**Background**

We pack construction kits for after-school clubs and for a toy chain that renews its range every year. Clubs ask for a remote-controlled rover that children build from studded bricks, drive, take apart and rebuild. Driving straight, forward and back, is enough. We plan 50,000 kits a year.

**Goals**

- Reach at least 0.2 m/s on a level floor with fresh cells, and climb a 1 in 5 ramp.
- Run for three hours on one set of cells that any shop sells.
- Obey our infrared handset, which has four channels, from 3 m away on any side.
- Stay upright when it stops dead or is reversed at full speed.
- Come apart by hand. Changing cells needs no tool.

**Constraints**

- At most 160 mm long, 120 mm wide and 110 mm high, leads included, and 450 g with cells.
- At least 5 mm of air under the body.
- Electrical rating: 9 V, 2.8 W when running.
- Children lift it by any part, leads included, and press on its top with 20 N.
- A blocked wheel, or a cell put in backwards, must do no harm.
- Used indoors, dry, by children of eight and over.
- It must fit our brick system: studs 4.9 mm across and 1.7 mm high at 8 mm pitch; plates 3.2 mm and bricks 9.6 mm high; cross axles 4.75 mm over their arms; round holes of 4.9 mm.
- Powered units join by our stacking plug: a face of 2 x 2 studs with four contacts at 2.2 mm pitch, for supply, two motor lines and ground.

The designer's answer:

**What the rover has to push**

At the limit of 450 g, a 1 in 5 ramp asks for 0.45 x 9.81 x 0.196 = 0.87 N at the tyres. The rating of 2.8 W at 9 V is 0.31 A. A 130-size can motor fits that, but it spins at 9,300 rpm free, so it needs a reduction of about 20. One planetary stage would need a ring of some 200 teeth round a 10-tooth sun. I use two equal stages of 10, 14 and 38 teeth, module 0.4, inside one ring: 4.8 each, 23 in all. They sit in line with the can, within a 24 mm cylinder. The output gives 36 N mm at 275 rpm.

**Getting the motor off the floor**

The simplest drive puts the motor on the wheel axle. With 30 mm tyres the axle lies 15 mm up, and the motor's foot reaches 12.2 mm below its axis. That leaves 2.8 mm of air, and the brief wants 5. So the motor lies across the body, higher up, with its axis 56 mm behind the bumper face and 34.2 mm above the floor. The driven axle is at 24 and 15.

Those axes are 37.3 mm apart. A single pair of module 1 gears would need 75 teeth together. The lower gear can have no more than 18 before it dips under the 5 mm line, so the upper one would have 57 and turn the wheels 3.2 times as fast as the motor. The pull would fall to about half a newton, which fails the ramp.

I step down over two more shafts in the brick grid: 24 teeth drive 16, 16 drive 16, and 8 drive 16. The wheels turn at three quarters of the motor's speed, and the lowest tooth tips stay 6.1 mm up. The grid sets the first pair 20.25 mm apart, where plain gears want 20, so the 24-tooth gear gets a profile shift of 0.25. A 12-tooth gear on the upper axle meshes with nothing. It is a collar, and a wheel for the thumb while the gear hood is off.

At three meshes of 0.9 each, the tyres pull 36 x 4/3 x 0.73 / 15 = 2.3 N. The diodes and the bridge take about a fifth, which leaves 1.9 N against 0.87.

Left open, these gears could pinch a small finger. An ABS hood closes them in from above, from behind and beside the motor, and an ABS tray from below. The hood grips the six free studs on the front wall and clears the 24-tooth gear by half a millimetre. Its back wall ends 0.2 mm above the tray, which steadies it against a light touch only. The tray hangs by its studs, and the two at the rear hold about 2 x 3 = 6 N, so a hand that leans on the hood's rear can push the tray off. Before release the back wall needs a foot on the frame, which the model doesn't have yet, and the first trials include such a push. Only 1.1 mm is free between the lowest teeth and the 5 mm line, so the tray is 0.8 mm thick, with shallow pockets that keep 0.35 mm under those teeth. A 1 x 2 plate narrows a 6.4 mm window in the front wall to 3.2. The widest openings left are the bricks' own 4.9 mm holes.

**Where the cells go**

Three hours at 0.31 A is 0.93 Ah. A 9 V block holds about half of that, and AAA cells at 0.8 Ah last 2.6 hours. AA cells, taken at 1.5 Ah, last 4.8 hours. Six make 9 V, in two layers of three, in a box 64 mm over its end caps, 56 deep and 33 thick.

The box would fit flat behind the motor. But it is about 190 g of an estimated 370 g, and back there it takes weight off the driven wheels. I put the centre of mass then near 75 mm behind the bumper face and 32 mm up. On the ramp the front tyres would need a friction of 0.45. With the box high over the front half, the centre is near 50 mm back and 55 mm up, and they need 0.31. The high box wins on grip and loses on tipping, so I check that below.

Four five-hole uprights carry the box, each with one pin in a side wall and two in the box's lugs. The right wall stands on the frame. The left one has to bridge a tyre and the motor, so it runs from a rear pillar to a pier on the two rear studs of the receiver's second outlet. That outlet is lost until the wall is rebuilt, which I accept for a rover with one motor.

**Joints that a child can undo**

Every brick grip rests on a few hundredths: a stud of 4.88 mm in a 4.8 mm seat. At these numbers ABS in steel moulds held to 0.02 mm is the natural way. Plates and bricks need two halves, gated at the foot of an end. Holed bricks add a slide from each side. Pins, bushes and axles are acetal, which runs dry in ABS. Axles of 4.75 turn directly in holes of 4.9. They are gated on an end face, so no gate mark runs in a bearing.

A hub that fitted a cross axle all over would jam or slip with small moulding errors. Mine clears the axle and grips it with four short ribs at 4.72, or 4.68 in PA6, which swells in moist air.

With 20 N on the middle of the box, each front wheel carries about 9 N, 10.5 mm outside its bearing's middle. That is 95 N mm on a section of 7.5 mm³, or 13 MPa. If the push lands on a front corner, one wheel takes nearly all of it, at about 30 MPa. Acetal yields at about 60 MPa, so it bears both.

**Leads, contacts and faults**

Each ribbon has four 1.4 mm cores. Teeth in the plugs and the receiver pinch it to 0.95, and in the motor a moulded PVC anchor holds it, to keep a pull off the solder. In a plug, each phosphor bronze blade has a fixed fork that pierces its core and a separate sprung leg that makes contact.

The box's board carries a reversing slide switch whose middle place cuts everything, two diodes and a 0.75 A resettable fuse. A stalled motor draws about 0.7 A, which the fuse may let pass, so the can is bought with its own protector. A cell put in backwards rests its flat end on ledges 0.75 mm short of the plus plate, and the circuit stays open.

**Building and servicing**

Motor, receiver and box come assembled. The builder lays the floor and bumper, threads the low axles through gears and bearing bricks, and seats receiver, countershaft and motor. The motor's plug goes on before the front wall covers it, and the wall is lifted to change it. The upper axle is pushed through the right wall into the motor. The walls follow, then the gear hood from above and the tray from below, and last the wheels, uprights, box and supply plug. The hood lifts off only once the box is off its uprights.

**Check against the brief**

- Size: met. About 145 mm long with the motor lead's bow, 103.8 wide, and about 95 high with the supply loop, against 160, 120 and 110.
- Mass: met by estimate, 370 g against 450.
- Air underneath: not shown yet. The gear tray is drawn 5.2 mm up. The axles' play takes 0.08 of that and leaves the tyres 0.12 to flatten by, so the 5 mm is to be checked with the tyres loaded. If they flatten further, their radius must grow.
- Speed: met. 206 rpm on 30 mm tyres is 0.32 m/s, or 0.26 after the electrical losses, against 0.2.
- Ramp: met for pull, 1.9 N against 0.87. Grip is to be tested on the club's boards.
- Running time: met by estimate, 4.8 hours against 3, as worked above.
- Rating: not shown, since the 0.31 A comes from the rating itself. The draw of motor, lamp and receiver has to be added up.
- Dead stop: met by estimate. Free running at 0.48 m/s carries 0.043 J. Going over the bumper's edge lifts the centre by 15 mm, which takes 0.054 J. Sudden reversal is to be tested, and I expect the bumper to touch the floor. If the rover goes over, the controller must pause before it reverses.
- Handset at 3 m from any side: missed from the front and the sides, and to be tested from behind. The detector looks backward over the motor and lies under the box, so from the front it depends on reflections. This is the price of the high box. Before release the receiver needs a second detector that looks forward over the front wall. Its view past the leads and out to both sides, which the walls hide from the first one, has to be worked out, and the receiver's shell and board change with it.
- 20 N on top: to be tested. I estimate that the brickwork bears 36 N. A push on one corner has still to be worked out for the left wall.
- Lifting by any part: to be tested. Held by the box, the rest weighs 1.8 N, and the weakest pier has two studs at about 3 N each. A lead would carry all 3.6 N, and the hold of its plugs and teeth is yet to be worked out.
- Blocked wheel: to be tested, since it rests on the motor's protector.
- Reversed cell: met by the ledges for a cell with a flat end. The margin is 0.75 mm, so it is to be tested with cells of several makes.
- By hand: met for the bricks, at about 3 N a stud. The motor's four seats hold 7 to 18 N each, up to 72 N together, and must grip less if a child can't rock it off. Cells need no tool, but only the upper three come out through the top. For the lower three the box must come off its uprights. The channel is set with a thin rod, because the walls leave no room for a finger.
- Brick system and plug: met on size, with studs 4.88 x 1.7 mm at 8 mm pitch, plates 3.2, bricks 9.6, axles 4.75, holes 4.9 and contacts at 2.2. Grip is to be tested on moulded samples.

The hood and the tray are there to keep small fingers out of the gears, so a pinch test with a child-sized probe belongs in the first trials. The model doesn't have the second detector yet: it still shows the receiver with one.

design.py (build123d, millimetres) builds the pieces and their assembly, and ends with product, the parts list, where each made piece names the folder of its shop programs. Its other words: bodies: what moves as one, the first standing still; joins: how the copies of a body hold; joints: a tree, each at 0 in the pose drawn; holds_by: the pair that keeps a setting, or hand, or load; stops: copies that meet at the end of a range; couples: gears, screws, belts and cables; rolls: how it runs on the floor; cables: drawn only; order: each copy with the way it comes from, and how far; show: about six seconds of the product at work; along: threaded on before the wire is fixed; yearly: how many are made in a year; spec: the ratings, loads, sizes and flows of such a product; drives: what moves each axis. Part 1 of 3:

FILE: design.py
"""Brick-built rover: one gear motor, an infrared receiver and a box of six AA cells on four uprights."""

import math

from build123d import *


# ---------------------------------------------------------------- sizes

# Faces that mate with the standard 8 mm stud and cross-axle brick system, whose grip needs moulds that hold 0.02;
PITCH = 8
PLATE = 3.2
BRICK = 3 * PLATE
PLAY = 0.2
WALL = 1.5
ROOF = 1.3
SEAT = 4.8
ROUND_SEAT = (4.94, 4.84, 0.4)  # bore, the circle inside its three ribs, and their width
STUD_D = 4.88
STUD_H = 1.7
STUD_CORE = 2.4
STUD_BORE = 3
TUBE_D = 6.5
TUBE_BORE = 4.6
POST_D = 3.2
HOLE_D = 4.9
HOLE_Z = 5.8
HOLE_BOSS = 7
RECESS_D = 6
RECESS_DEPTH = 0.8
MODULE_W = PITCH - PLAY
BEAM_W = 7.4
AXLE_D = 4.75
AXLE_ARM = 1.84
CROSS_BORE = (4.85, 1.92)  # over the arms, and an arm's width
CROSS_RIB = (4.72, 0.5, 1.6)  # between the ribs that grip the arms' tips; a rib's width and length
PA6_SWELL = 0.04  # the ribs of a PA6 hub stand closer by what it grows in moist air
DRAFT = 0.5
SLANT = math.tan(math.radians(DRAFT))
CORE_DRAFT = 0.75
CORE_SLANT = math.tan(math.radians(CORE_DRAFT))
EDGE = 0.15
LEAD_IN = 0.3
SNAP_PLAY = 0.15

# Slopes and lamps
SLOPE_LIP = 1.8
SLOPE_H = 2 * PLATE
SLOPE_BLEND = 0.8
SLOPE_DIMPLE = (1.4, 0.12, 6.5)  # diameter, depth, way up the slope
LAMP_NECK = 6.8  # a thinner wall round the seat would not fill
LAMP_FLANGE = 1.2

# Pins, bushes and the beams' pockets
PIN_D = 4.84
PIN_BORE = 3.1
PIN_COLLAR = (5.9, 1.4)  # diameter, length
PIN_LIP = 0.33
PIN_LIP_D = PIN_D + 2 * PIN_LIP
PIN_SLIT = (1.8, 6.4)  # width, depth
BUSH_D = 7.4
BUSH_WAIST = 6.6
POCKET_DEPTH = 2.6

# Body
COLUMNS = 11
CLEARANCE = 6  # floor to the underside of the bricks
UPRIGHT_HOLES = 5
UPRIGHT_Y = (32, 64)

# Outer gearing and running gear
GEAR_MODULE = 1
WHEEL_TEETH = 24
BEVEL_TEETH = 12
SPUR_TEETH = 16
PINION_TEETH = 8
GEAR_FACE = 3.7
GEAR_WEB = 1.9
GEAR_RIM = 2.8  # from the pitch circle inward
BACKLASH = 0.16
WHEEL_SHIFT = 0.25  # the large gear's profile is shifted outward, since the brick grid holds its mate further off
UPPER_AXLE_Y = 56
COUNTER_ROW = 4
COUNTER_LEVEL = 6
LOW_LEVEL = 1
FRONT_AXLE_Y = 24
REAR_AXLE_Y = 128
SHORT_AXLE = 5
LONG_AXLE = 13
TYRE_R = CLEARANCE + PLATE + HOLE_Z
TYRE_W = 10.5
TYRE_SHOULDER = 2
TYRE_STRETCH = 0.2
TREAD_BLOCKS = 28
TREAD_GROOVE = (1, 2.7)  # width, depth
RIM_R = 9
RIM_RIDGE = (0.6, 2)  # height, width
RIM_NOTCH = 2.4
SPOKES = 6
HUB_L = 12.8
HUB_GRIP = 5.8
WHEEL_X = 42.5

# Gear motor; depths are measured from its front face
MOTOR_L = 6 * PITCH - PLAY
MOTOR_R = 11.8
MOTOR_AXIS_H = 2 * PLATE + HOLE_Z
MOTOR_WALL = 1.2
MOTOR_FOOT = 3.15
NOSE_L = 9
ARM_X = (9.05, 10.2)  # inner and outer face
ARM_W = 5
ARM_L = 8
RING_KEY = (1.6, 1, 2.8)  # height, width, length
BARB = (0.8, 3, 2)  # height, width, length
WINDOW = (BARB[1] + 0.3, BARB[2] + 0.4)
WINDOW_Z = BARB[2] + SNAP_PLAY - NOSE_L - ARM_L
SHELL_GAP = 13.2
NOSE_CORE = (3.8, 7.4)  # diameter, distance from the axis
LIP_WELL = (PIN_LIP_D + 0.1, MODULE_W - RECESS_DEPTH, 1.05)  # width, start, length
PLANET_MODULE = 0.4
PLANET_ANGLE = 25
SUN_TEETH = 10
PLANET_TEETH = 14
RING_TEETH = SUN_TEETH + 2 * PLANET_TEETH
PLANETS = 3
ORBIT = PLANET_MODULE * (SUN_TEETH + PLANET_TEETH) / 2
STAGE_RATIO = 1 + RING_TEETH / SUN_TEETH
FINE_BACKLASH = 0.06
FINE_ADDENDUM = 0.85
PLANET_W = 2.5
PLANET_PIN = 2
PLANET_WELL = (4, 0.5)  # diameter and depth of the recess that keeps the gate's vestige under the thrust face
RUN = 0.15
END_PLAY = 0.1
CARRIER_R = 6.8
CARRIER_T = 1.2
SOCKET_D = 7
PILOT = (1.8, 1.4)  # diameter, length
STAGE_DEPTH = [NOSE_L + END_PLAY + k * (CARRIER_T + PLANET_W + 2 * END_PLAY) for k in range(3)]
RING_R = 9.3
RING_FLOOR = 1.7
CAN_DEPTH = STAGE_DEPTH[2] + RING_FLOOR
# Faces that mate with a 130-size can motor
CAN = (20.1, 15.1, 25)  # diameter, over the flats, length
CAN_BOSS = (6.15, 1.6)  # diameter, length
CAN_TAIL = (10, 2.3)  # diameter, length
SHAFT_D = 2
TAG = (1.6, 1.2, 1.6)  # width, height, length
TAG_X = 4.3
TAG_DEPTH = CAN_DEPTH + CAN[2] - 3.5
# The motor's lead runs in over the can's flat
LEAD_Y = 8.35
ANCHOR = (7.6, 2.7)  # width, length
ANCHOR_SEAL = 0.8
ANCHOR_DEPTH = MOTOR_L - ROOF - 0.05

# Gear guard: a hood on the front wall's free studs, and a tray under the body
HOOD_H = 8
HOOD_BACK = 1.8
HOOD_REACH = (20, 35)  # of the left cheek and of the back wall, below the seat
HOOD_HUB = (UPPER_AXLE_Y - 5 * PITCH, MOTOR_AXIS_H - 6 * PLATE, 9.6)  # the upper axis (y, z) in the hood, and the room round the large gear's hub
TRAY_T = 0.8
TRAY_RELIEF = (GEAR_FACE + 2, 6, 0.25)  # width, length, depth

# Four-way connector and ribbon
CORE_D = 1.4
CONTACT_PITCH = 2.2
CONTACT_X = [(k - 1.5) * CONTACT_PITCH for k in range(4)]
CONTACT = (1, 0.3)  # width, thickness
CONTACT_Y = -2.75
SLOT = (1.3, 2.1)  # width, length
SLOT_Y = CONTACT_Y - CONTACT[1] / 2 - 0.15 + SLOT[1] / 2
SLOT_MOUTH = 0.55
BLOCK = (12.84, 6.4, 1.8)  # width, depth, height
KEY_W = 8
OUTLET_W = 2 * PITCH - PLAY
PLUG_H = 2 * PLATE
PLUG_COLLAR = 1.5
PLUG_CABLE_Z = 3.8
# The plug's floor and its blades, each a sprung leg and a fork that pierces a core's insulation
RIBBON_WAY = (6.2, 1.5)  # width, height
PLUG_FLOOR = (BLOCK[2] + 0.1, PLUG_CABLE_Z - RIBBON_WAY[1] / 2)  # underside, top
PLUG_LEDGE = 0.7
BLADE = (1.04, 0.2)  # width, thickness
BLADE_TIP = (30, 1)  # angle, length
BLADE_R = 0.42
BLADE_TOP = 0.24
BLADE_SPAN = 2 * (BLADE_R + BLADE[1]) + BLADE_TOP
BLADE_KNEE = 1.35
BLADE_PRESS = 0.3
BLADE_BARB = (1.26, 0.5, 1.2, 1.4)  # width over the barbs; their start, crest and end from the fold
BLADE_MOUTH = 0.5
BLADE_Y = CONTACT_Y + CONTACT[1] / 2 - BLADE_PRESS
BLADE_FOLD_Z = PLUG_H + BLOCK[2] - 0.2 - BLADE_R - BLADE[1]
BLADE_LEG = BLADE_FOLD_Z - BLADE_KNEE
FORK = (1.8, 2)  # width, length
FORK_SLOT = (0.4, 1.4, 0.3)  # width, depth, lead-in
FORK_Y = BLADE_Y + BLADE[1] - BLADE_SPAN
CORE_END_Y = FORK_Y + 0.7
# The outlets' contacts
BEND_R = 0.9
CONTACT_HOLE = 1.2
CONTACT_SHOULDER = 1.7
CONTACT_PAD = (1.3, 2.6)  # its start and end, from the bend
LEAD_HOLE = 0.8
# Teeth in the housings bite into the ribbons
TOOTH = (0.9, 0.2)  # foot, crest
PINCH = 0.95
PLUG_TEETH_Y = (-8.8, -7.5)

# Receiver
RX_W = 4 * PITCH - PLAY
RX_BASE = 2 * PLATE
RX_DECK = BRICK
RX_H = 10 * PLATE
RX_WALL = 1.3
RX_ARCH = (6.4, 30.4)  # radius, height of its centre
RX_CAP_R = 7.3
# Its inside and its far wall
RX_HOOK = (5, 5, 18)  # y, width and height of the base's hooks
RX_CATCH_Z = RX_HOOK[2] - 1.6
RX_HOOK_PLAY = 0.05
RX_TEETH_Y = (-1.6, 0.6)
RX_RIB = 1.1
RX_GUIDE_Z = 12
RX_LAMP = (-4.6, 28.4)  # x, height
RX_LEAD_Z = RX_BASE + 0.8
RX_BOARD = (26, 3.3, 30.4, 8, 34.2)  # width, foot, shoulder, width and top of the tab
RX_BOARD_Y = 9.1
RX_LEAD_PITCH = 1.8
RX_LEAD_X = [(k - 1.5) * RX_LEAD_PITCH for k in range(4)]
BOARD_T = 1
RX_CONTACT_X = [side * PITCH + x for side in (-1, 1) for x in CONTACT_X]
RX_CONTACT_Y = CONTACT_Y - PITCH + BEND_R + CONTACT[1] / 2
RX_COMB_Y = (RX_CONTACT_Y + CONTACT_PAD[0] - 0.05 - RX_RIB, RX_CONTACT_Y + CONTACT_PAD[1] + 0.05, PLAY / 2 + RX_WALL + 0.1)
RX_CONTACT_LEG = RX_BOARD_Y + BOARD_T + 0.8 - RX_CONTACT_Y
RX_CONTACT_TAIL = RX_DECK + BLOCK[2] - 0.2 - RX_LEAD_Z - CONTACT[1] / 2 - BEND_R
CHANNEL_Z = 18
CHANNEL_TRAVEL = 6
CHANNEL_SWITCH = (13, 4, 3)  # length, width, height
CHANNEL_PINS = [(2 * k - 4, 0) for k in range(5)]
KNOB = (2, 2.2)  # square, height
SWITCH_PIN = (0.5, 0.8)  # pin, hole
SELECTOR_THUMB = (4.2, 4.2)  # length, width
SLIDER_T = 1
SLIDER_PLAY = 0.25
OVERTRAVEL = 0.3

# Battery box, about its own middle
BOX_X = 30.4
BOX_Y = 27.8
BOX_Z = 16.5
BOX_R = 7.5
BOX_WALL = 1.3
BOX_SHOULDER = 20
BOX_BACK = 10
BOX_SEAM = 9.9
CAP_T = 1.5
LUG_X = COLUMNS * PITCH / 2 - PLAY / 2
LUG_Y = 2 * PITCH
LUG_Z = PITCH
LUG_HOLE_X = 5 * PITCH
LUG_POCKET = (3.9, 23.8)  # width, length
LUG_RIB = (1.1, 4.9, 40)  # thickness, y where two of them meet, angle
LUG_BOSS = 7.5
LUG_FLOOR = LUG_Z - BEAM_W / 2 + RECESS_DEPTH + 1.2
WELL_X = LUG_X - MODULE_W + RECESS_DEPTH
WELL_D = LIP_WELL[0]
LUG_NOTCH = (5.2, 2.2, 1.1)  # width, length, depth
LUG_NOTCH_Y = 13
BAND_Y = -19.3
TONGUE = (-20, 26.5, 18)  # left edge, right edge, end
TONGUE_R = 3
GRIP_X = (-11.2, 17.8)
GRIP_Y = -7.7
GRIP_PITCH = 2.93
GRIP_LENGTHS = (3, 6, 9, 12, 12, 12, 12, 12)
GRIP = (1.5, 0.35)  # width, depth
PANEL = (3.1, -0.8, 12, 11.4, 0.2)  # x, y, width, length, depth

# The box's inside and its back
LIP = (0.9, 0.9)  # reach, thickness
LIP_X = TONGUE[1] + LIP[0]
LIP_END = TONGUE[2] + 1.1
LIP_Z = BOX_Z - 1
REBATE_Z = LIP_Z + 0.1
LEDGE = (0.75, 4)  # reach, length
LEDGE_Z = LIP_Z - LIP[1] - 0.05
TENON = 0.5
RIM_TENON = (-18.5, -10.5, 0.4)  # from, to, thickness
BACK_TENON = (BOX_Y - 1.2, 0.7, 3)  # y, thickness, height
CATCH_Y = -20.7
CATCH_ARM = (2, 1.2, 8.5)  # width, thickness, length
CATCH_H = 0.7
CATCH_SLOPE = 0.45
# Faces that mate with AA cells, 14.5 x 50.5 at most
CELL = (14.3, 50.3)  # diameter, length
CELL_PITCH = 14.7
CELL_Y = [CELL_PITCH * k - 18.8 for k in range(3)]
CELL_Z = 7.25
BAY_X = 27.6
BAY_WALL = 1
BAY_Y = 18
BAY_BACK = 1.3
BAY_SLOT = 5.6
DIVIDER_Z = 4.4
GATE_TAB = (4, 2.4, 1.2)  # width, reach, thickness
CARRIER_Z = BOX_Z - BOX_WALL - 0.2
CATCH_Z = CARRIER_Z - CATCH_H
CATCH_SLOT_Z = CATCH_Z - CATCH_ARM[1] - 1
SPRING_D = 4.6
SPRING_WIRE = 0.45
SPRING_FREE = 9
SPRING_L = 2 * BAY_X + BAY_WALL - CELL[1]
STRIP_T = 0.3
STRIP_W = 7
STRIP_CORNER = 2.5
STRIP_X = BAY_X + BAY_WALL + STRIP_T
DIMPLE_D = 3.4
PLUS_SEAT = 6.2
SPRING_SEAT = SPRING_D + 0.4
COLLAR = (SPRING_D - 2 * SPRING_WIRE + 0.08, 0.6)  # diameter, height
SOLDER_TAG = (2.6, 2, 0.5)  # reach, width, place along the plate
TAG_HOLE_X = STRIP_W / 2 + SOLDER_TAG[0] - SOLDER_TAG[1] / 2
PEG = (1.6, 1.6)  # diameter, height
PEG_SPAN = 2
END_PEG = 4.8
LINK_SPAN = 2 * CELL_Z
SLANT_SPAN = math.hypot(LINK_SPAN, CELL_PITCH)
END_LENGTH = 10
END_CELL = (END_LENGTH - STRIP_W) / 2
# Each contact plate: its length, the places of its peg holes, its dimple and its spring's collar, and the side of its solder tag
STRAIGHT_LINK = (LINK_SPAN + STRIP_W, (-PEG_SPAN, PEG_SPAN), LINK_SPAN / 2, -LINK_SPAN / 2, 0)
SLANT_LINK = (SLANT_SPAN + STRIP_W, (-PEG_SPAN * math.sqrt(2), PEG_SPAN * math.sqrt(2)), SLANT_SPAN / 2, -SLANT_SPAN / 2, 0)
PLUS_CONTACT = (END_LENGTH, (END_CELL - END_PEG,), END_CELL, None, -1)
MINUS_CONTACT = (END_LENGTH, (END_CELL - END_PEG,), None, END_CELL, 1)
SCREW_D = 2.2
SCREW_PILOT = 1.7
SCREW_BOSS = 4.4
CAP_SCREW = (6, 3.8, 0.9)  # length, head, height of the head
CAP_SCREW_Y = (-25, 24.2)
BOX_BOARD = (52, 19)
BOX_BOARD_Y = 21
BOARD_SCREWS = [(-3, -6), (20, 6)]
BOARD_SCREW = (5, 3.6, 1.3)  # length, head, height of the head
BOARD_SCREW_D = 1.8
BOARD_SCREW_PILOT = 1.4
BOARD_SCREW_HOLE = 2
OUTLET_X = -16
OUTLET_LEG_PITCH = 6
OUTLET_PIN_TIP = BLOCK[2] - 0.2
OUTLET_STAND = BOX_Y - BOX_BOARD_Y - BOARD_T
OUTLET_PIN_L = OUTLET_PIN_TIP + OUTLET_STAND + BOARD_T + 0.8
POWER_X = 9
POWER_TRAVEL = 4
POWER_SWITCH = (13, 6, 3)  # length, width, height
POWER_PINS = [(3 * k - 4.5, v) for v in (-1.5, 1.5) for k in range(4)]
POWER_THUMB = (6, 4.4)  # length, width
LAMP_AT = (-3, 3)
WIRE_D = 1
WIRE_PADS = [(-24.2, 5.5), (-24.2, -5.5)]

# Brickwork: the first column, the first row and the level in plates of each copy, and the way that it runs.
# What lies behind the front wall and under the box is laid to suit the axles. The motor stands on two long plates, and a plate
# from under the front wall holds the countershaft's left bearing down. The left wall bridges the tyre and the motor,
# from a pier on the rear studs of the receiver's free outlet to a pillar that is tied to the middle beam
BRICKWORK = {
    "Plate 1x1": [(0, 1, 7, "x"), (0, 1, 8, "x"), (5, 2, 4, "x"), (5, 3, 8, "x"), (9, 4, 9, "x")],
    "Plate 1x2": [(1, 2, 7, "x"), (1, 2, 9, "x"), (0, 3, 8, "y"), (0, 3, 10, "y"), (0, 3, 12, "y"), (1, 1, 11, "y"), (5, 2, 6, "y"), (6, 2, 9, "x"),
                  (1, 13, 4, "y"), (9, 13, 1, "y"), (7, 0, 5, "x")],
    "Plate 1x3": [(0, 0, 0, "x"), (0, 2, 8, "x"), (5, 1, 7, "y"), (9, 1, 6, "y"), (5, 1, 9, "x"), (5, 2, 9, "y")],
    "Plate 1x4": [(0, 0, 4, "x"), (7, 0, 4, "x"), (0, 1, 9, "y"), (0, 1, 11, "y"), (9, 1, 4, "y"), (5, 2, 5, "y"), (9, 5, 1, "y"), (9, 5, 6, "y"),
                  (9, 13, 0, "y"), (1, 13, 5, "y"), (9, 13, 5, "y")],
    "Plate 1x8": [(3, 0, 0, "x"), (1, 7, 0, "y"), (5, 3, 0, "y"), (9, 1, 0, "y"), (1, 5, 4, "y"), (5, 3, 4, "y"), (9, 1, 5, "y")],
    "Plate 2x2": [(6, 1, 7, "x"), (0, 1, 12, "x"), (0, 9, 12, "x")],
    "Plate 2x3": [(5, 1, 8, "x"), (6, 1, 10, "x"), (7, 15, 4, "x")],
    "Plate 2x6": [(0, 1, 10, "x"), (1, 1, 0, "x"), (0, 9, 5, "x"), (1, 15, 4, "x"), (3, 15, 5, "x")],
    "Brick 1x1": [(1, 10, 1, "x"), (6, 1, 1, "x")],
    "Grey brick 1x1": [(6, 1, 4, "x")],
    "Brick 1x2": [(5, 3, 10, "y"), (9, 2, 7, "y")],
    "Brick 1x3": [(6, 0, 1, "x"), (8, 1, 7, "x")],
    "Brick 2x2": [(0, 9, 6, "x"), (0, 9, 9, "x")],
    "Brick 2x4": [(2, 0, 1, "x"), (9, 1, 10, "y"), (9, 5, 10, "y")],
    "Holed brick 1x1": [(column, COUNTER_ROW, level, "y") for column in (5, 9) for level in (LOW_LEVEL, COUNTER_LEVEL)],
    "Holed brick 1x2": [(5, 2, 1, "y"), (9, 15, 1, "y")],
    "Holed brick 1x4": [(9, 0, 1, "y"), (9, 5, 7, "y")],
    "Holed brick 1x6": [(1, 11, 1, "y"), (5, 5, 1, "y"), (9, 3, 13, "y"), (10, 3, 13, "y")],
    "Holed brick 1x8": [(0, 3, 13, "y")],
    "Holed brick 1x10": [(1, 0, 1, "y"), (9, 5, 2, "y")],
    "Tile 1x2": [(1, 3, 14, "y"), (5, 3, 13, "y")],
    "Slope 1x1": [(column, 0, 5, "x") for column in (0, 1, 9, 10)],
    "Grey slope 1x1": [(5, 1, 4, "x")],
    "Round plate 1x1": [(column, 0, level, "x") for column in (0, 10) for level in (1, 3)],
    "Lamp plate 1x1": [(column, 0, 2, "x") for column in (0, 10)],
}
RECEIVER_AT = (1, 1, 4)
MOTOR_AT = (0, 6, 5)
WALL_LEVEL = 13

X, Y, Z = (1, 0, 0), (0, 1, 0), (0, 0, 1)
LEFT, FRONT, BELOW = (-1, 0, 0), (0, -1, 0), (0, 0, -1)
UP = (Align.CENTER, Align.CENTER, Align.MIN)
DOWN = (Align.CENTER, Align.CENTER, Align.MAX)


def level_z(level):
    return CLEARANCE + level * PLATE


def column_x(column):
    return (column - (COLUMNS - 1) / 2) * PITCH


# ---------------------------------------------------------------- shared features


def block(x0, x1, y0, y1, z0, z1):
    """A square feature between two corners."""
    return Solid.make_box(abs(x1 - x0), abs(y1 - y0), abs(z1 - z0), Plane((min(x0, x1), min(y0, y1), min(z0, z1))))


def drafted(x0, x1, y0, y1, z0, z1, angle=DRAFT):
    """A square feature that has its full size at z0 and draws in toward z1."""
    with BuildPart() as feature:
        with BuildSketch(Plane.XY.offset(z0)):
            with Locations(((x0 + x1) / 2, (y0 + y1) / 2)):
                Rectangle(abs(x1 - x0), abs(y1 - y0))
        extrude(amount=z1 - z0, taper=angle)
    return feature.part


def cored(diameter, depth):
    """A hole down from z = 0 that a drafted core pin leaves."""
    return Solid.make_cone(diameter / 2 - depth * CORE_SLANT, diameter / 2, depth, Plane.XY.offset(-depth))


def cross(across, arm):
    """Section of a cross axle, or of its bore."""
    with BuildSketch() as section:
        Rectangle(2 * across, arm)
        Rectangle(arm, 2 * across)
        Circle(across / 2, mode=Mode.INTERSECT)
    return section.sketch


def grip_ribs(closer=0):
    """Four short ribs along z, about their middle, that grip the tips of a cross axle; a hand slides it through with some 12 N."""
    between, width, length = CROSS_RIB
    with BuildPart() as ribs:
        extrude(cross(CROSS_BORE[0] + PLAY, width), amount=length / 2, both=True)
        Cylinder((between - closer) / 2, length, mode=Mode.SUBTRACT)
    return ribs.part


def cross_bore(z0, z1, closer=0):
    """The bore of a hub: clear of the axle but for its ribs, with a lead-in at both ends."""
    with BuildPart() as bore:
        extrude(Plane.XY.offset(z0) * cross(*CROSS_BORE), amount=z1 - z0)
        for z, way in ((z0, 0), (z1, 180)):
            with Locations(Location((0, 0, z), (way, 0, 0))):
                Cone(SEAT / 2 - 0.4, SEAT / 2 - 1.2, 0.8, align=UP)
        add(grip_ribs(closer), mode=Mode.SUBTRACT)
    return bore.part


def round_seat(depth):
    """A stud's seat up from z = 0: it touches the stud with three ribs only, of which one is on +x, and holds with 7 to 18 N."""
    bore, between, width = ROUND_SEAT
    with BuildPart() as seat:
        with BuildSketch():
            Circle(bore / 2)
            with PolarLocations(bore / 2, 3):
                Rectangle(1, width, mode=Mode.SUBTRACT)
            Circle(between / 2)
        extrude(amount=depth)
    return seat.part


def pin_hole(length):
    """A hole for a pin or an axle along z, about its middle, with a recess at each end."""
    with BuildPart() as hole:
        Cylinder(HOLE_D / 2, length)
        with Locations((0, 0, length / 2), (0, 0, -length / 2)):
            Cylinder(RECESS_D / 2, 2 * RECESS_DEPTH)
    return hole.part


def stud(hollow=False):
    with BuildPart() as feature:
        Cylinder(STUD_D / 2, STUD_H, align=UP)
        chamfer(feature.edges().group_by(Axis.Z)[-1], 0.2)
        if hollow:
            Cylinder(STUD_BORE / 2, STUD_H, align=UP, mode=Mode.SUBTRACT)
    return feature.part


def underside(long, wide, depth):
    """The room under a piece of long x wide studs, less the tubes or posts that grip the studs below."""
    x, y = (long * PITCH - PLAY) / 2 - WALL, (wide * PITCH - PLAY) / 2 - WALL
    draw = depth * SLANT
    with BuildPart() as room:
        add(drafted(-x, x, -y, y, 0, depth))
        if wide > 1:
            with GridLocations(PITCH, PITCH, long - 1, wide - 1):
                Cone(TUBE_D / 2, TUBE_D / 2 + draw, depth, align=UP, mode=Mode.SUBTRACT)
                Cone(TUBE_BORE / 2, TUBE_BORE / 2 - draw, depth, align=UP)
        elif long > 1:
            with GridLocations(PITCH, PITCH, long - 1, 1):
                Cone(POST_D / 2, POST_D / 2 + draw, depth, align=UP, mode=Mode.SUBTRACT)
                if depth > PLATE:
                    # above the studs, a web ties a brick's post to the walls
                    add(drafted(-0.6, 0.6, -y - 0.5, y + 0.5, depth, STUD_H + 0.4, CORE_DRAFT), mode=Mode.SUBTRACT)
    return room.part


def blank(long, wide, height):
    """The outside of a piece of long x wide studs."""
    x, y = (long * PITCH - PLAY) / 2, (wide * PITCH - PLAY) / 2
    with BuildPart() as body:
        add(drafted(-x, x, -y, y, 0, height))
        chamfer(body.edges().group_by(Axis.Z)[-1], EDGE)
    return body.part


def teeth(module, count, angle=20, addendum=1.0, dedendum=1.25, thinner=0.0, shift=0.0):
    """Outline of an involute gear with a tooth on +x; its profile shift is in modules."""
    involute = lambda a: math.tan(a) - a
    pitch_r, alpha = module * count / 2, math.radians(angle)
    base, root, tip = pitch_r * math.cos(alpha), pitch_r - (dedendum - shift) * module, pitch_r + (addendum + shift) * module
    half = lambda r: (math.pi / 2 + 2 * shift * math.tan(alpha)) / count - thinner / 2 / pitch_r + involute(alpha) - involute(math.acos(min(base / r, 1)))
    at = lambda r, a: (r * math.cos(a), r * math.sin(a))
    foot = base if base > root + 0.2 * module else root
    radii = (foot, (foot + tip) / 2, tip)
    with BuildSketch() as outline:
        with BuildLine():
            for k in range(count):
                middle, step = 2 * math.pi * k / count, 2 * math.pi / count
                for side in (-1, 1):
                    ThreePointArc(*(at(r, middle + side * half(r)) for r in radii))
                    if foot > root:
                        Line(at(root, middle + side * half(root)), at(foot, middle + side * half(foot)))
                ThreePointArc(*(at(tip, middle + side * half(tip)) for side in (-1, 0, 1)))
                ThreePointArc(at(root, middle + half(root)), at(root, middle + step / 2), at(root, middle + step - half(root)))
        make_face()
    return outline.sketch


def fine_teeth(count):
    return teeth(PLANET_MODULE, count, PLANET_ANGLE, FINE_ADDENDUM, thinner=FINE_BACKLASH)


# ---------------------------------------------------------------- bricks and plates


def studded(long, wide, height):
    with BuildPart() as piece:
        add(blank(long, wide, height))
        add(underside(long, wide, height - ROOF), mode=Mode.SUBTRACT)
        with Locations((0, 0, height)), GridLocations(PITCH, PITCH, long, wide):
            add(stud())
        with Locations((0, 0, height - ROOF)), GridLocations(PITCH, PITCH, long, wide):
            Cylinder(STUD_CORE / 2, STUD_H, align=UP, mode=Mode.SUBTRACT)
    return piece.part


def holed(long):
    """The holes lie between the studs, or under the only one."""
    holes = max(long - 1, 1)
    with BuildPart() as piece:
        add(blank(long, 1, BRICK))
        add(underside(long, 1, BRICK - ROOF), mode=Mode.SUBTRACT)
        # a boss round each hole hangs from the roof
        with BuildSketch(Plane.XZ):
            with Locations((0, HOLE_Z)), GridLocations(PITCH, PITCH, holes, 1):
                Circle(HOLE_BOSS / 2)
                Rectangle(HOLE_BOSS, BRICK - HOLE_Z - EDGE, align=(Align.CENTER, Align.MIN))
        extrude(amount=SEAT / 2 + 0.3, both=True)
        with Locations(*(Location((spot.position.X, 0, HOLE_Z), (90, 0, 0)) for spot in GridLocations(PITCH, PITCH, holes, 1))):
            add(pin_hole(MODULE_W), mode=Mode.SUBTRACT)
        with Locations((0, 0, BRICK)), GridLocations(PITCH, PITCH, long, 1):
            add(stud(hollow=True))
    return piece.part


def make_plate_1x1():
    return studded(1, 1, PLATE)


def make_plate_1x2():
    return studded(2, 1, PLATE)


def make_plate_1x3():
    return studded(3, 1, PLATE)


def make_plate_1x4():
    return studded(4, 1, PLATE)


def make_plate_1x8():
    return studded(8, 1, PLATE)


def make_plate_2x2():
    return studded(2, 2, PLATE)


def make_plate_2x3():
    return studded(3, 2, PLATE)


def make_plate_2x6():
    return studded(6, 2, PLATE)


def make_lamp_plate_1x1():
    return studded(1, 1, PLATE)


def make_brick_1x1():
    return studded(1, 1, BRICK)


def make_brick_1x2():
    return studded(2, 1, BRICK)


def make_brick_1x3():
    return studded(3, 1, BRICK)


def make_brick_2x2():
    return studded(2, 2, BRICK)


def make_brick_2x4():
    return studded(4, 2, BRICK)


def make_holed_brick_1x1():
    return holed(1)


def make_holed_brick_1x2():
    return holed(2)


def make_holed_brick_1x4():
    return holed(4)


def make_holed_brick_1x6():
    return holed(6)


def make_holed_brick_1x8():
    return holed(8)


def make_holed_brick_1x10():
    return holed(10)


def make_tile_1x2():
    with BuildPart() as tile:
        add(blank(2, 1, PLATE))
        add(underside(2, 1, PLATE - ROOF), mode=Mode.SUBTRACT)
    return tile.part


def make_slope_1x1():
    half, rise = MODULE_W / 2, (SLOPE_H - SLOPE_LIP) / MODULE_W
    with BuildPart() as slope:
        add(drafted(-half, half, -half, half, 0, SLOPE_H + 1))
        face = Plane((0, -half, SLOPE_LIP), z_dir=(0, -rise, 1))
        split(bisect_by=face, keep=Keep.BOTTOM)
        fillet(slope.faces().sort_by(Axis.Z)[-1].edges().sort_by(Axis.Y)[1:], SLOPE_BLEND)
        diameter, depth, up = SLOPE_DIMPLE
        with Locations(Plane(face.origin, X, face.z_dir) * Pos(0, up, -depth)):
            Cone(diameter / 2 - depth, diameter / 2 + depth, 2 * depth, align=UP, mode=Mode.SUBTRACT)
        # the roof of the stud's seat follows the slope
        with BuildPart(mode=Mode.SUBTRACT):
            Cone(SEAT / 2, SEAT / 2 - SLOPE_H * SLANT, SLOPE_H, align=UP)
            add(round_seat(PLATE - ROOF), rotation=(0, 0, -90))
            split(bisect_by=face.offset(-0.92), keep=Keep.BOTTOM)
    return slope.part


def make_round_plate_1x1():
    with BuildPart() as plate:
        Cylinder(LAMP_NECK / 2, PLATE, align=UP)
        with Locations((0, 0, PLATE)):
            Cylinder(MODULE_W / 2, LAMP_FLANGE, align=DOWN)
            add(stud())
        add(round_seat(PLATE - ROOF), mode=Mode.SUBTRACT)
        Cylinder(STUD_CORE / 2, PLATE - ROOF + STUD_H, align=UP, mode=Mode.SUBTRACT)
    return plate.part


# ---------------------------------------------------------------- beams, pins, axles, gears and wheels


def waists(holes, boss=HOLE_BOSS):
    """Pockets between a row of holes along y, which keep a beam's walls even."""
    with BuildSketch() as pockets:
        with GridLocations(PITCH, PITCH, 1, holes - 1):
            Rectangle(BEAM_W - 2.2, PITCH / 2)
        with GridLocations(PITCH, PITCH, 1, holes):
            Circle(boss / 2 - 0.02, mode=Mode.SUBTRACT)
    return pockets.sketch


def make_upright():
    with BuildPart() as beam:
        with BuildSketch():
            SlotCenterToCenter((UPRIGHT_HOLES - 1) * PITCH, BEAM_W, rotation=90)
        extrude(amount=MODULE_W / 2, both=True, taper=CORE_DRAFT)
        fillet(beam.edges().group_by(Axis.Z)[0] + beam.edges().group_by(Axis.Z)[-1], 0.2)
        for face in (Plane.XY.offset(MODULE_W / 2), Plane.XY.rotated((180, 0, 0)).offset(MODULE_W / 2)):
            with Locations(face), GridLocations(PITCH, PITCH, 1, UPRIGHT_HOLES):
                add(cored(HOLE_D + 0.1, MODULE_W / 2), mode=Mode.SUBTRACT)
                Cylinder(RECESS_D / 2, RECESS_DEPTH, align=DOWN, mode=Mode.SUBTRACT)
            extrude(face * waists(UPRIGHT_HOLES), amount=-POCKET_DEPTH, mode=Mode.SUBTRACT)
    return beam.part


def make_pin():
    """Each lip is the shank's own circle, shifted away from the slit: it fades out toward the slit, and passes the hole as soon as
    its leg gives by that shift. It has a ramp on both sides, so that a hand takes the pin out again."""
    end = PITCH - PLAY / 2
    seat = end - RECESS_DEPTH
    with BuildPart() as pin:
        for z, shift, diameter in ((seat, 0, PIN_D), (seat + LEAD_IN, PIN_LIP, PIN_D), (end, 0, PIN_D - 0.1)):
            with BuildSketch(Plane.XY.offset(z)):
                with Locations((shift, 0)):
                    Circle(diameter / 2)
        loft(ruled=True)
        split(bisect_by=Plane.YZ)
        mirror(about=Plane.YZ)
        Cylinder(PIN_D / 2, seat, align=UP)
        with BuildSketch(Plane.XZ):
            with Locations((0, end)):
                SlotOverall(2 * PIN_SLIT[1], PIN_SLIT[0], rotation=90)
        extrude(amount=PITCH, both=True, mode=Mode.SUBTRACT)
        mirror(about=Plane.XY)
        Cylinder(PIN_COLLAR[0] / 2, PIN_COLLAR[1])
        Cylinder(PIN_BORE / 2, 2 * PITCH, mode=Mode.SUBTRACT)
    return pin.part


def axle(studs):
    length = studs * PITCH - 2 * PLAY
    with BuildPart() as piece:
        Cylinder(AXLE_D / 2, length)
        fillet(piece.edges().filter_by(GeomType.CIRCLE), 0.7)
        with BuildSketch():
            Rectangle(PITCH, AXLE_ARM)
            Rectangle(AXLE_ARM, PITCH)
        extrude(amount=length, both=True, mode=Mode.INTERSECT)
    return piece.part


def make_short_axle():
    return axle(SHORT_AXLE)


def make_long_axle():
    return axle(LONG_AXLE)


def make_bush():
    with BuildPart() as bush:
        Cylinder(BUSH_WAIST / 2, MODULE_W)
        with Locations((0, 0, MODULE_W / 2 - 0.7), (0, 0, 0.7 - MODULE_W / 2)):
            Cylinder(BUSH_D / 2, 1.4)
        add(cross_bore(-MODULE_W / 2, MODULE_W / 2), mode=Mode.SUBTRACT)
    return bush.part


def webbed(count, shift=0.0):
    """A gear's toothed rim and its web."""
    with BuildPart() as gear:
        extrude(teeth(GEAR_MODULE, count, addendum=0.9, thinner=BACKLASH, shift=shift), amount=GEAR_FACE / 2, both=True)
        with Locations((0, 0, GEAR_WEB / 2), Location((0, 0, -GEAR_WEB / 2), (180, 0, 0))):
            Cylinder(GEAR_MODULE * count / 2 - GEAR_RIM, GEAR_FACE, align=UP, mode=Mode.SUBTRACT)
    return gear.part


def make_gear_24():
    with BuildPart() as gear:
        add(webbed(WHEEL_TEETH, WHEEL_SHIFT))
        # the hub and the bosses of the four pin holes are one module wide
        with BuildSketch():
            Circle(BUSH_D / 2)
            with GridLocations(PITCH, PITCH, 2, 2):
                Circle(HOLE_BOSS / 2 - 0.1)
        extrude(amount=MODULE_W / 2, both=True)
        with GridLocations(PITCH, PITCH, 2, 2):
            Cylinder(HOLE_D / 2, MODULE_W, mode=Mode.SUBTRACT)
        add(cross_bore(-MODULE_W / 2, MODULE_W / 2), mode=Mode.SUBTRACT)
    return gear.part


def make_gear_16():
    with BuildPart() as gear:
        add(webbed(SPUR_TEETH))
        Cylinder(BUSH_D / 2, MODULE_W)
        add(cross_bore(-MODULE_W / 2, MODULE_W / 2, PA6_SWELL), mode=Mode.SUBTRACT)
    return gear.part


def make_gear_8():
    """A tooth stands over each arm of the bore; the teeth run the full width, and so bind the hub."""
    with BuildPart() as gear:
        extrude(teeth(GEAR_MODULE, PINION_TEETH, dedendum=1.05, thinner=BACKLASH), amount=MODULE_W / 2, both=True)
        add(cross_bore(-MODULE_W / 2, MODULE_W / 2), mode=Mode.SUBTRACT)
    return gear.part


def make_gear_12():
    tip, half = GEAR_MODULE * (BEVEL_TEETH / 2 + 1), MODULE_W / 2
    with BuildPart() as gear:
        extrude(teeth(GEAR_MODULE, BEVEL_TEETH, addendum=0.9, dedendum=1.2, thinner=BACKLASH), amount=half, both=True)
        # both sides are bevelled
        with BuildSketch(Plane.XZ):
            Polygon((0, -half), (tip - 1.7, -half), (tip, 1.9 - half), (tip, half - 1.9), (tip - 1.7, half), (0, half), align=None)
        revolve(axis=Axis.Z, mode=Mode.INTERSECT)
        add(cross_bore(-half, half, PA6_SWELL), mode=Mode.SUBTRACT)
    return gear.part


def make_wheel():
    side, boss, rim, grip = TYRE_W / 2 - 0.25, PITCH / 2, RIM_R - 1.4, HUB_GRIP / 2
    with BuildPart() as wheel:
        with BuildSketch(Plane.XZ):
            Polygon((0, 0), (RIM_R + RIM_RIDGE[0], 0), (RIM_R + RIM_RIDGE[0], RIM_RIDGE[1] / 4), (RIM_R, RIM_RIDGE[1] / 2), (RIM_R, grip),
                    (RIM_R - LEAD_IN, side), (rim + 0.1, side), (rim, WALL / 2), (boss, WALL / 2), (boss - 0.1, HUB_L / 2),
                    (AXLE_D / 2 + 0.5, HUB_L / 2), (AXLE_D / 2 + 0.4, grip), (0, grip), align=None)
            mirror(about=Plane.XZ)
        revolve(axis=Axis.Z)
        with PolarLocations((boss + rim) / 2, SPOKES):
            Cylinder(1.1, HUB_L, mode=Mode.SUBTRACT)
        # notches in the ridge drive the tyre
        with PolarLocations(RIM_R + 0.05, SPOKES, start_angle=180 / SPOKES):
            Box(2, RIM_NOTCH, RIM_RIDGE[1], align=(Align.MIN, Align.CENTER, Align.CENTER), mode=Mode.SUBTRACT)
        add(cross_bore(-grip, grip), mode=Mode.SUBTRACT)
    return wheel.part


def make_tyre():
    side, bore = TYRE_W / 2, RIM_R - TYRE_STRETCH
    with BuildPart() as tyre:
        with BuildSketch(Plane.XZ):
            Polygon((RIM_R + RIM_RIDGE[0], 0), (TYRE_R, 0), (TYRE_R, side - TYRE_SHOULDER), (TYRE_R - TYRE_SHOULDER, side), (bore, side),
                    (bore, RIM_RIDGE[1] / 2 + 0.05), (RIM_R + RIM_RIDGE[0], RIM_RIDGE[1] / 4), align=None)
            mirror(about=Plane.XZ)
        revolve(axis=Axis.Z)
        with PolarLocations(RIM_R + 0.05, SPOKES, start_angle=180 / SPOKES):
            Box(2, RIM_NOTCH - 0.1, RIM_RIDGE[1] + 0.2, align=(Align.MIN, Align.CENTER, Align.CENTER))
        # the tread's grooves are staggered by half a block
        for way, start in ((1, 0), (-1, 180 / TREAD_BLOCKS)):
            with BuildSketch():
                with PolarLocations(TYRE_R, TREAD_BLOCKS, start_angle=start):
                    Rectangle(2 * TREAD_GROOVE[1], TREAD_GROOVE[0])
            extrude(amount=way * side, mode=Mode.SUBTRACT)
    return tyre.part


def make_gear_hood():
    """Grips six studs of the front wall, and reaches back over the gears and down behind them; z = 0 is its seat."""
    half, end, roof = 1.5 * PITCH - PLAY / 2, 4 * PITCH - PLAY / 2, HOOD_H - ROOF
    cheek, back = HOOD_REACH
    y, z, room = HOOD_HUB
    with BuildPart() as hood:
        add(blank(3, 8, HOOD_H))
        with Locations((0, -3 * PITCH, 0)):
            add(underside(3, 2, roof), mode=Mode.SUBTRACT)
        add(drafted(WALL - half, half - WALL, -2 * PITCH, end - HOOD_BACK, 0, roof), mode=Mode.SUBTRACT)
        # the back wall, and a cheek between the motor's face and the teeth
        add(drafted(PLAY - half, half - PLAY, end - HOOD_BACK, end, 0, -back))
        add(drafted(-half, WALL - half, 0.2, end - HOOD_BACK / 2, 0, -cheek))
        # the cheek is open downward, so that it passes the large gear's hub
        with BuildSketch(Plane.YZ.offset(-half - 0.1)):
            with Locations((y, z)):
                Circle(room)
                Rectangle(2 * room, cheek, align=(Align.CENTER, Align.MAX))
        extrude(amount=WALL + 0.2, mode=Mode.SUBTRACT)
    return hood.part


def make_gear_tray():
    """Eight studs hold it under the body's floor; it is relieved under the two lowest gears."""
    width, length, depth = TRAY_RELIEF
    with BuildPart() as tray:
        add(blank(5, 8, TRAY_T))
        with Locations((0, 0, TRAY_T)), GridLocations(4 * PITCH, 7 * PITCH, 2, 2):
            add(stud(hollow=True))
        with Locations((0, 0, TRAY_T)), GridLocations(4 * PITCH, PITCH, 2, 2):
            add(stud(hollow=True))
        with Locations((0, -2 * PITCH, TRAY_T), (PITCH, -PITCH / 2, TRAY_T)):
            Box(width, length, 2 * depth, mode=Mode.SUBTRACT)
    return tray.part


# ---------------------------------------------------------------- gear motor: z along its axis, 0 at the front face, y up


def ribbon_slot(at):
    with BuildSketch() as slot:
        with Locations((0, at)):
            SlotOverall(4 * CORE_D + 0.3, CORE_D + 0.15)
    return slot.sketch


def make_motor_nose():
    foot, top = -MOTOR_AXIS_H, MOTOR_FOOT - MOTOR_AXIS_H
    with BuildPart() as nose:
        Cone(MOTOR_R, MOTOR_R - NOSE_L * CORE_SLANT, NOSE_L, align=DOWN)
        chamfer(nose.edges().group_by(Axis.Z)[-1], 0.4)
        # the 2 x 6 base
        with BuildSketch(Plane.YZ):
            Polygon((foot, 0), (foot, -MOTOR_L), (top - (MOTOR_L - NOSE_L) * SLANT, -MOTOR_L), (top, -NOSE_L), (top - NOSE_L * SLANT, 0), align=None)
        extrude(amount=OUTLET_W / 2, both=True)
        for side in (-1, 1):
            with Locations(Plane((side * PITCH / 2, foot, -MOTOR_L / 2), (-side, 0, 0), Y)), GridLocations(PITCH, PITCH, 1, 6):
                add(round_seat(STUD_H + 0.1), mode=Mode.SUBTRACT)
        # two arms hold the ring gear; the open-bottomed shell springs over their barbs
        end = -NOSE_L - ARM_L
        for side in (-1, 1):
            add(drafted(side * ARM_X[0], side * ARM_X[1], -ARM_W / 2, ARM_W / 2, -NOSE_L, end))
        with BuildSketch(Plane.XZ):
            Polygon((ARM_X[1] - 0.2, end), (ARM_X[1] + BARB[0], end + BARB[2] - 0.4), (ARM_X[1] + BARB[0], end + BARB[2]),
                    (ARM_X[1] - 0.2, end + BARB[2]), align=None)
            mirror(about=Plane.YZ)
        extrude(amount=BARB[1] / 2, both=True)
        with Locations(Location((0, 0, -NOSE_L), (180, 0, 0))):
            add(cored(SOCKET_D + RUN, NOSE_L), mode=Mode.SUBTRACT)
        # four pin holes, each with a well for the pin's lips: the top one opens to the back, the others to the outside
        width, start, length = LIP_WELL
        with PolarLocations(PITCH, 4):
            add(cored(HOLE_D + 0.1, start), mode=Mode.SUBTRACT)
            Cylinder(RECESS_D / 2, RECESS_DEPTH, align=DOWN, mode=Mode.SUBTRACT)
        with Locations((0, PITCH, -start)):
            Cylinder(width / 2, NOSE_L - start, align=DOWN, mode=Mode.SUBTRACT)
        with BuildSketch(Plane.XY.offset(-start)):
            with PolarLocations(1.5 * PITCH, 3, start_angle=180, angular_range=270):
                SlotCenterToCenter(PITCH, width)
        extrude(amount=-length, mode=Mode.SUBTRACT)
        # blind holes from the back keep the walls even
        with Locations(Location((0, 0, -NOSE_L), (180, 0, 0))), PolarLocations(NOSE_CORE[1], 4, start_angle=45):
            add(cored(NOSE_CORE[0], NOSE_L - WALL), mode=Mode.SUBTRACT)
    return nose.part


def make_motor_shell():
    length, inner = MOTOR_L - NOSE_L, MOTOR_R - MOTOR_WALL
    floor, top = ROOF - MOTOR_L, MOTOR_FOOT - MOTOR_AXIS_H
    seat = -floor - CAN_DEPTH - CAN[2] - 2 * END_PLAY
    with BuildPart() as shell:
        with Locations((0, 0, -NOSE_L)):
            Cone(MOTOR_R - length * SLANT, MOTOR_R, length, align=DOWN)
            fillet(shell.edges().group_by(Axis.Z)[0], 1)
            Cone(inner - (length - ROOF) * SLANT, inner, length - ROOF, align=DOWN, mode=Mode.SUBTRACT)
        # open underneath, where it lies on the base
        add(drafted(-SHELL_GAP / 2, SHELL_GAP / 2, -MOTOR_R, 0, -NOSE_L, floor), mode=Mode.SUBTRACT)
        with BuildSketch(Plane.YZ):
            Polygon((-2 * MOTOR_R, -NOSE_L), (-2 * MOTOR_R, -MOTOR_L), (top - length * SLANT, -MOTOR_L), (top, -NOSE_L), align=None)
        extrude(amount=MOTOR_R, both=True, mode=Mode.SUBTRACT)
        # a seat centres the can's tail, and is open toward the lead's anchor
        with Locations((0, 0, floor)):
            Cylinder(CAN_TAIL[0] / 2 + 1.1, seat, align=UP)
            Cylinder((CAN_TAIL[0] + RUN) / 2, seat, align=UP, mode=Mode.SUBTRACT)
        add(block(-4, 4, 3, PITCH, floor, floor + seat), mode=Mode.SUBTRACT)
        # windows for the barbs, and the ribbon's slot
        with Locations((0, 0, WINDOW_Z)):
            Box(2 * MOTOR_R, *WINDOW, align=DOWN, mode=Mode.SUBTRACT)
        extrude(Plane.XY.offset(-MOTOR_L) * ribbon_slot(LEAD_Y), amount=ROOF, mode=Mode.SUBTRACT)
    return shell.part


def make_ring_gear():
    front = -STAGE_DEPTH[0]
    with BuildPart() as ring:
        with Locations((0, 0, front)):
            add(cored(2 * RING_R, CAN_DEPTH + front))
        # flats clear the nose's arms and its base; two keys on each side take an arm between them and carry the torque
        add(drafted(0.1 - ARM_X[0], ARM_X[0] - 0.1, MOTOR_FOOT - MOTOR_AXIS_H + 0.1, MOTOR_R, front, -MOTOR_L), mode=Mode.INTERSECT)
        with Locations((0, 0, front)), GridLocations(2 * ARM_X[0] - 0.1, ARM_W + RING_KEY[1] + RUN, 2, 2):
            Box(*RING_KEY, align=DOWN)
        # two lugs hold the can by its flats
        with BuildSketch(Plane.XY.offset(-CAN_DEPTH)):
            with GridLocations(1, CAN[1] + 1 + RUN, 1, 2):
                Rectangle(5.4, 1)
        extrude(amount=-2.8)
        gaps = teeth(PLANET_MODULE, RING_TEETH, PLANET_ANGLE, 1.1, FINE_ADDENDUM, -FINE_BACKLASH).rotate(Axis.Z, 180 / RING_TEETH)
        extrude(Plane.XY.offset(front) * gaps, amount=STAGE_DEPTH[0] - STAGE_DEPTH[2], mode=Mode.SUBTRACT)
        with Locations((0, 0, front)):
            Cylinder(PLANET_MODULE * (RING_TEETH / 2 + 1.2), CARRIER_T - 0.2, align=DOWN, mode=Mode.SUBTRACT)
        Cylinder(CAN_BOSS[0] / 2 + 0.05, MOTOR_L, align=DOWN, mode=Mode.SUBTRACT)
    return ring.part


def carrier_disc(depth):
    """A carrier's disc and the pins of its planets."""
    with BuildPart() as disc:
        with Locations((0, 0, -depth)):
            Cylinder(CARRIER_R, CARRIER_T, align=DOWN)
        with Locations((0, 0, -depth - CARRIER_T)), PolarLocations(ORBIT, PLANETS):
            Cylinder(PLANET_PIN / 2, PLANET_W, align=DOWN)
        chamfer(disc.edges().group_by(Axis.Z)[0], LEAD_IN)
    return disc.part


def make_output_carrier():
    back = -STAGE_DEPTH[0] - CARRIER_T
    with BuildPart() as carrier:
        add(carrier_disc(STAGE_DEPTH[0]))
        Cone(SOCKET_D / 2, SOCKET_D / 2 - STAGE_DEPTH[0] * CORE_SLANT, STAGE_DEPTH[0], align=DOWN)
        chamfer(carrier.edges().group_by(Axis.Z)[-1], 0.2)
        extrude(cross(*CROSS_BORE), amount=-MODULE_W, mode=Mode.SUBTRACT)
        Cone(SEAT / 2 - 1.2, SEAT / 2 - 0.4, 0.8, align=DOWN, mode=Mode.SUBTRACT)
        # the ribs stand on the socket's floor, and reach past the axle's rounded end
        for up in (CROSS_RIB[2] / 2, CROSS_RIB[2] / 2 + 0.9):
            with Locations((0, 0, up - MODULE_W)):
                add(grip_ribs())
        with Locations((0, 0, back)):
            Cylinder((PILOT[0] + RUN) / 2, PILOT[1] + 0.1, align=UP, mode=Mode.SUBTRACT)
    return carrier.part


def make_first_carrier():
    with BuildPart() as carrier:
        add(carrier_disc(STAGE_DEPTH[1]))
        # the second stage's sun, with a pilot that runs in the output carrier
        extrude(Plane.XY.offset(-STAGE_DEPTH[1]) * fine_teeth(SUN_TEETH), amount=PLANET_W + END_PLAY)
        with Locations((0, 0, PLANET_W + END_PLAY - STAGE_DEPTH[1])):
            Cylinder(PILOT[0] / 2, PILOT[1], align=UP)
        chamfer(carrier.edges().group_by(Axis.Z)[-1], LEAD_IN)
    return carrier.part


def make_planet():
    with BuildPart() as planet:
        extrude(fine_teeth(PLANET_TEETH), amount=PLANET_W)
        Cylinder((PLANET_PIN + RUN) / 2, PLANET_W, align=UP, mode=Mode.SUBTRACT)
        with Locations((0, 0, PLANET_W)):
            Cylinder(PLANET_WELL[0] / 2, PLANET_WELL[1], align=DOWN, mode=Mode.SUBTRACT)
    return planet.part


def make_pinion():
    with BuildPart() as pinion:
        extrude(fine_teeth(SUN_TEETH), amount=PLANET_W)
        Cylinder(SHAFT_D / 2, PLANET_W, align=UP, mode=Mode.SUBTRACT)
    return pinion.part

def make_motor_can():
    with BuildPart() as can:
        Cylinder(CAN[0] / 2, CAN[2], align=DOWN)
        Box(CAN[0], CAN[1], CAN[2], align=DOWN, mode=Mode.INTERSECT)
        Cylinder(CAN_BOSS[0] / 2, CAN_BOSS[1], align=UP)
        with Locations((0, 0, -CAN[2])):
            Cylinder(CAN_TAIL[0] / 2, CAN_TAIL[1], align=DOWN)
        # the solder tags come out of the plastic end cap, on its flat
        with Locations((0, CAN[1] / 2 + TAG[1] / 2, CAN_DEPTH - TAG_DEPTH)), GridLocations(2 * TAG_X, 1, 2, 1):
            Box(*TAG)
        # room for the armature, and the two bushes
        with Locations((0, 0, -2)):
            Cylinder(6.6, CAN[2] - 7, align=DOWN, mode=Mode.SUBTRACT)
        with Locations((0, 0, CAN_BOSS[1])):
            Cylinder(SHAFT_D / 2 + 0.02, CAN[2] + CAN_BOSS[1] + 1, align=DOWN, mode=Mode.SUBTRACT)
    return can.part


def ribbon_end(run):
    """The motor's ribbon along z, from this far behind its anchor; only the two inner cores run on through it."""
    with BuildPart() as end:
        for cores, top in ((4, ANCHOR[1] - ANCHOR_SEAL), (2, ANCHOR[1] + run)):
            with BuildSketch(Plane.XY.offset(-run)):
                SlotOverall(cores * CORE_D, CORE_D)
            extrude(amount=run + top)
    return end.part


def make_lead_anchor():
    """Moulded onto the ribbon, whose unused cores end inside it. Between the can and the shell's back it takes both pull and push."""
    width, length = ANCHOR
    with BuildPart() as anchor:
        with BuildSketch():
            with Locations((0, -LEAD_Y)):
                Circle(MOTOR_R - MOTOR_WALL - 0.45)
            with Locations((0, CAN_TAIL[0] / 2 + 0.3 - LEAD_Y)):
                Rectangle(width, MOTOR_R, align=(Align.CENTER, Align.MIN), mode=Mode.INTERSECT)
        extrude(amount=length)
        add(ribbon_end(1), mode=Mode.SUBTRACT)
    return anchor.part


def make_motor_rotor():
    with BuildPart() as rotor:
        with Locations((0, 0, RING_FLOOR + END_PLAY + PLANET_W)):
            Cylinder(SHAFT_D / 2, CAN[2] + RING_FLOOR + PLANET_W + 0.8, align=DOWN)
            Cylinder(SHAFT_D / 2 + 0.015, PLANET_W, align=DOWN)
        with Locations((0, 0, -2.1)):
            Cylinder(6.3, CAN[2] - 7.2, align=DOWN)
    return rotor.part


# ---------------------------------------------------------------- four-way connector: z up from the outlet's face, the cable toward -y


def outlet_top():
    """What stands on an outlet: two studs, the contact block and the key."""
    with BuildPart() as top:
        with Locations((0, (BLOCK[1] - BLOCK[0]) / 2)):
            Box(*BLOCK, align=UP)
        add(block(-KEY_W / 2, KEY_W / 2, 0.1 - OUTLET_W / 2, SLOT_Y, 0, BLOCK[2] - 0.1))
        with Locations((0, PITCH / 2)), GridLocations(PITCH, PITCH, 2, 1):
            add(stud())
    return top.part


def outlet_slots(size=SLOT, y=SLOT_Y):
    with BuildSketch() as slots:
        with Locations(*((x, y) for x in CONTACT_X)):
            Rectangle(*size)
    return slots.sketch


def pinch_teeth(places, z, way, height):
    """Teeth across a ribbon whose middle lies at z: above it if way is 1, and below it if -1."""
    foot, crest = TOOTH
    with BuildPart() as ridges:
        with BuildSketch(Plane.YZ):
            with Locations(*(Location((y, z + way * PINCH / 2), 90 - 90 * way) for y in places)):
                Polygon((-crest / 2, 0), (crest / 2, 0), (foot / 2, height), (-foot / 2, height), align=None)
        extrude(amount=RIBBON_WAY[0] / 2, both=True)
    return ridges.part


def make_plug():
    half, inside = OUTLET_W / 2, OUTLET_W / 2 - WALL
    seam, (width, height) = PLUG_FLOOR[1], RIBBON_WAY
    with BuildPart() as plug:
        add(blank(2, 2, PLUG_H))
        add(drafted(-KEY_W / 2 - 0.1, KEY_W / 2 + 0.1, -half - PLUG_COLLAR, -half + 1, seam, PLUG_H))
        # the floor is welded to a ledge, and its tongue to the collar
        add(drafted(-inside, inside, -inside, inside, 0, seam), mode=Mode.SUBTRACT)
        add(drafted(PLUG_LEDGE - inside, inside - PLUG_LEDGE, 0.1 - inside, inside - PLUG_LEDGE, seam, PLUG_H - ROOF), mode=Mode.SUBTRACT)
        add(block(-KEY_W / 2 - 0.1, KEY_W / 2 + 0.1, -half, -half + 2, 0, seam), mode=Mode.SUBTRACT)
        add(block(-width / 2, width / 2, -half - PLUG_COLLAR, -half + 2, seam, seam + height), mode=Mode.SUBTRACT)
        add(pinch_teeth(PLUG_TEETH_Y, PLUG_CABLE_Z, 1, (height - PINCH) / 2))
        with Locations((0, 0, PLUG_H)):
            add(outlet_top())
        extrude(Plane.XY.offset(PLUG_H) * outlet_slots(), amount=BLOCK[2], mode=Mode.SUBTRACT)
        # the folded end of each blade is pressed through the roof, where its barbs bite, until its fork bears
        seats = outlet_slots((CONTACT[0], BLADE_SPAN - 0.04), FORK_Y + BLADE_SPAN / 2)
        extrude(Plane.XY.offset(PLUG_H - ROOF) * seats, amount=ROOF + BLOCK[2], mode=Mode.SUBTRACT)
        extrude(Plane.XY.offset(PLUG_H - ROOF + BLADE_MOUTH) * seats, amount=-BLADE_MOUTH, taper=-20, mode=Mode.SUBTRACT)
    return plug.part


def make_plug_floor():
    """Closes the plug once the cores are pressed into the forks, and clamps the ribbon."""
    low, top = PLUG_FLOOR
    half = OUTLET_W / 2 - WALL - 0.08
    with BuildPart() as floor:
        add(block(-half, half, -half, half, low, top))
        chamfer(floor.edges().group_by(Axis.Z)[-1], EDGE)
        add(block(-KEY_W / 2 - 0.05, KEY_W / 2 + 0.05, -OUTLET_W / 2 - PLUG_COLLAR, 1 - half, low, top))
        add(pinch_teeth(PLUG_TEETH_Y, PLUG_CABLE_Z, -1, (RIBBON_WAY[1] - PINCH) / 2))
        with Locations((0, PITCH / 2)):
            Cone(POST_D / 2, POST_D / 2 + low * SLANT, low, align=UP)
        # a slot for each sprung leg
        extrude(Plane.XY.offset(low) * outlet_slots(), amount=top - low, mode=Mode.SUBTRACT)
    return floor.part


def bent_strip(width, thickness, leg, angle, radius, tail):
    """A strip along -x from the origin, where its near end bends up from z = 0."""
    turn, outer = math.radians(angle), radius + thickness
    on = lambda r, a, further=0: (r * math.sin(a) + further * math.cos(a), outer - r * math.cos(a) + further * math.sin(a))
    with BuildPart() as strip:
        with BuildSketch(Plane.XZ):
            with BuildLine():
                Polyline(on(outer, 0), (-leg, 0), (-leg, thickness), on(radius, 0))
                Polyline(on(outer, turn), on(outer, turn, tail), on(radius, turn, tail), on(radius, turn))
                for r in (outer, radius):
                    ThreePointArc(on(r, 0), on(r, turn / 2), on(r, turn))
            make_face()
        extrude(amount=width / 2, both=True)
    return strip.part


def both_edges(edge):
    """A strip's outline, from the points (along, across) of one of its edges."""
    return [*edge, *((along, -across) for along, across in reversed(edge) if across)]


def fork_edge():
    """One edge of a blade's fixed leg, from the fold: barb, shoulder, tine and slot."""
    over, start, crest, end = BLADE_BARB
    slot, depth, lead = FORK_SLOT
    half, shoulder = BLADE[0] / 2, BLADE_FOLD_Z - PLUG_H + ROOF
    tip = shoulder + FORK[1]
    return [(start, half), (crest, over / 2), (end, half), (shoulder, half), (shoulder, FORK[0] / 2), (tip, FORK[0] / 2),
            (tip, slot / 2 + lead), (tip - lead, slot / 2), (tip - depth, slot / 2)]


def make_plug_blade():
    width, thickness = BLADE
    outer = BLADE_R + thickness
    with BuildPart() as blade:
        add(bent_strip(width, thickness, BLADE_LEG, BLADE_TIP[0], BLADE_R, BLADE_TIP[1]))
        with BuildSketch(Plane.XZ):
            with Locations((-BLADE_LEG, thickness - BLADE_SPAN / 2)):
                SlotCenterToCenter(BLADE_TOP, 2 * outer, rotation=90)
                SlotCenterToCenter(BLADE_TOP, 2 * BLADE_R, rotation=90, mode=Mode.SUBTRACT)
                Rectangle(2, 2, align=(Align.MIN, Align.CENTER), mode=Mode.SUBTRACT)
        extrude(amount=width / 2, both=True)
        with BuildSketch(Plane((-BLADE_LEG, 0, thickness - BLADE_SPAN))):
            Polygon(*reversed(both_edges([(0, width / 2), *fork_edge()])), align=None)
        extrude(amount=thickness, dir=Z)
    return blade.part


def make_receiver_contact():
    """Its pad lies between two combs of the base."""
    with BuildPart() as contact:
        add(bent_strip(*CONTACT, RX_CONTACT_LEG, 90, BEND_R, RX_CONTACT_TAIL))
        add(block(-CONTACT_PAD[0], -CONTACT_PAD[1], -CONTACT_SHOULDER / 2, CONTACT_SHOULDER / 2, 0, CONTACT[1]))
    return contact.part
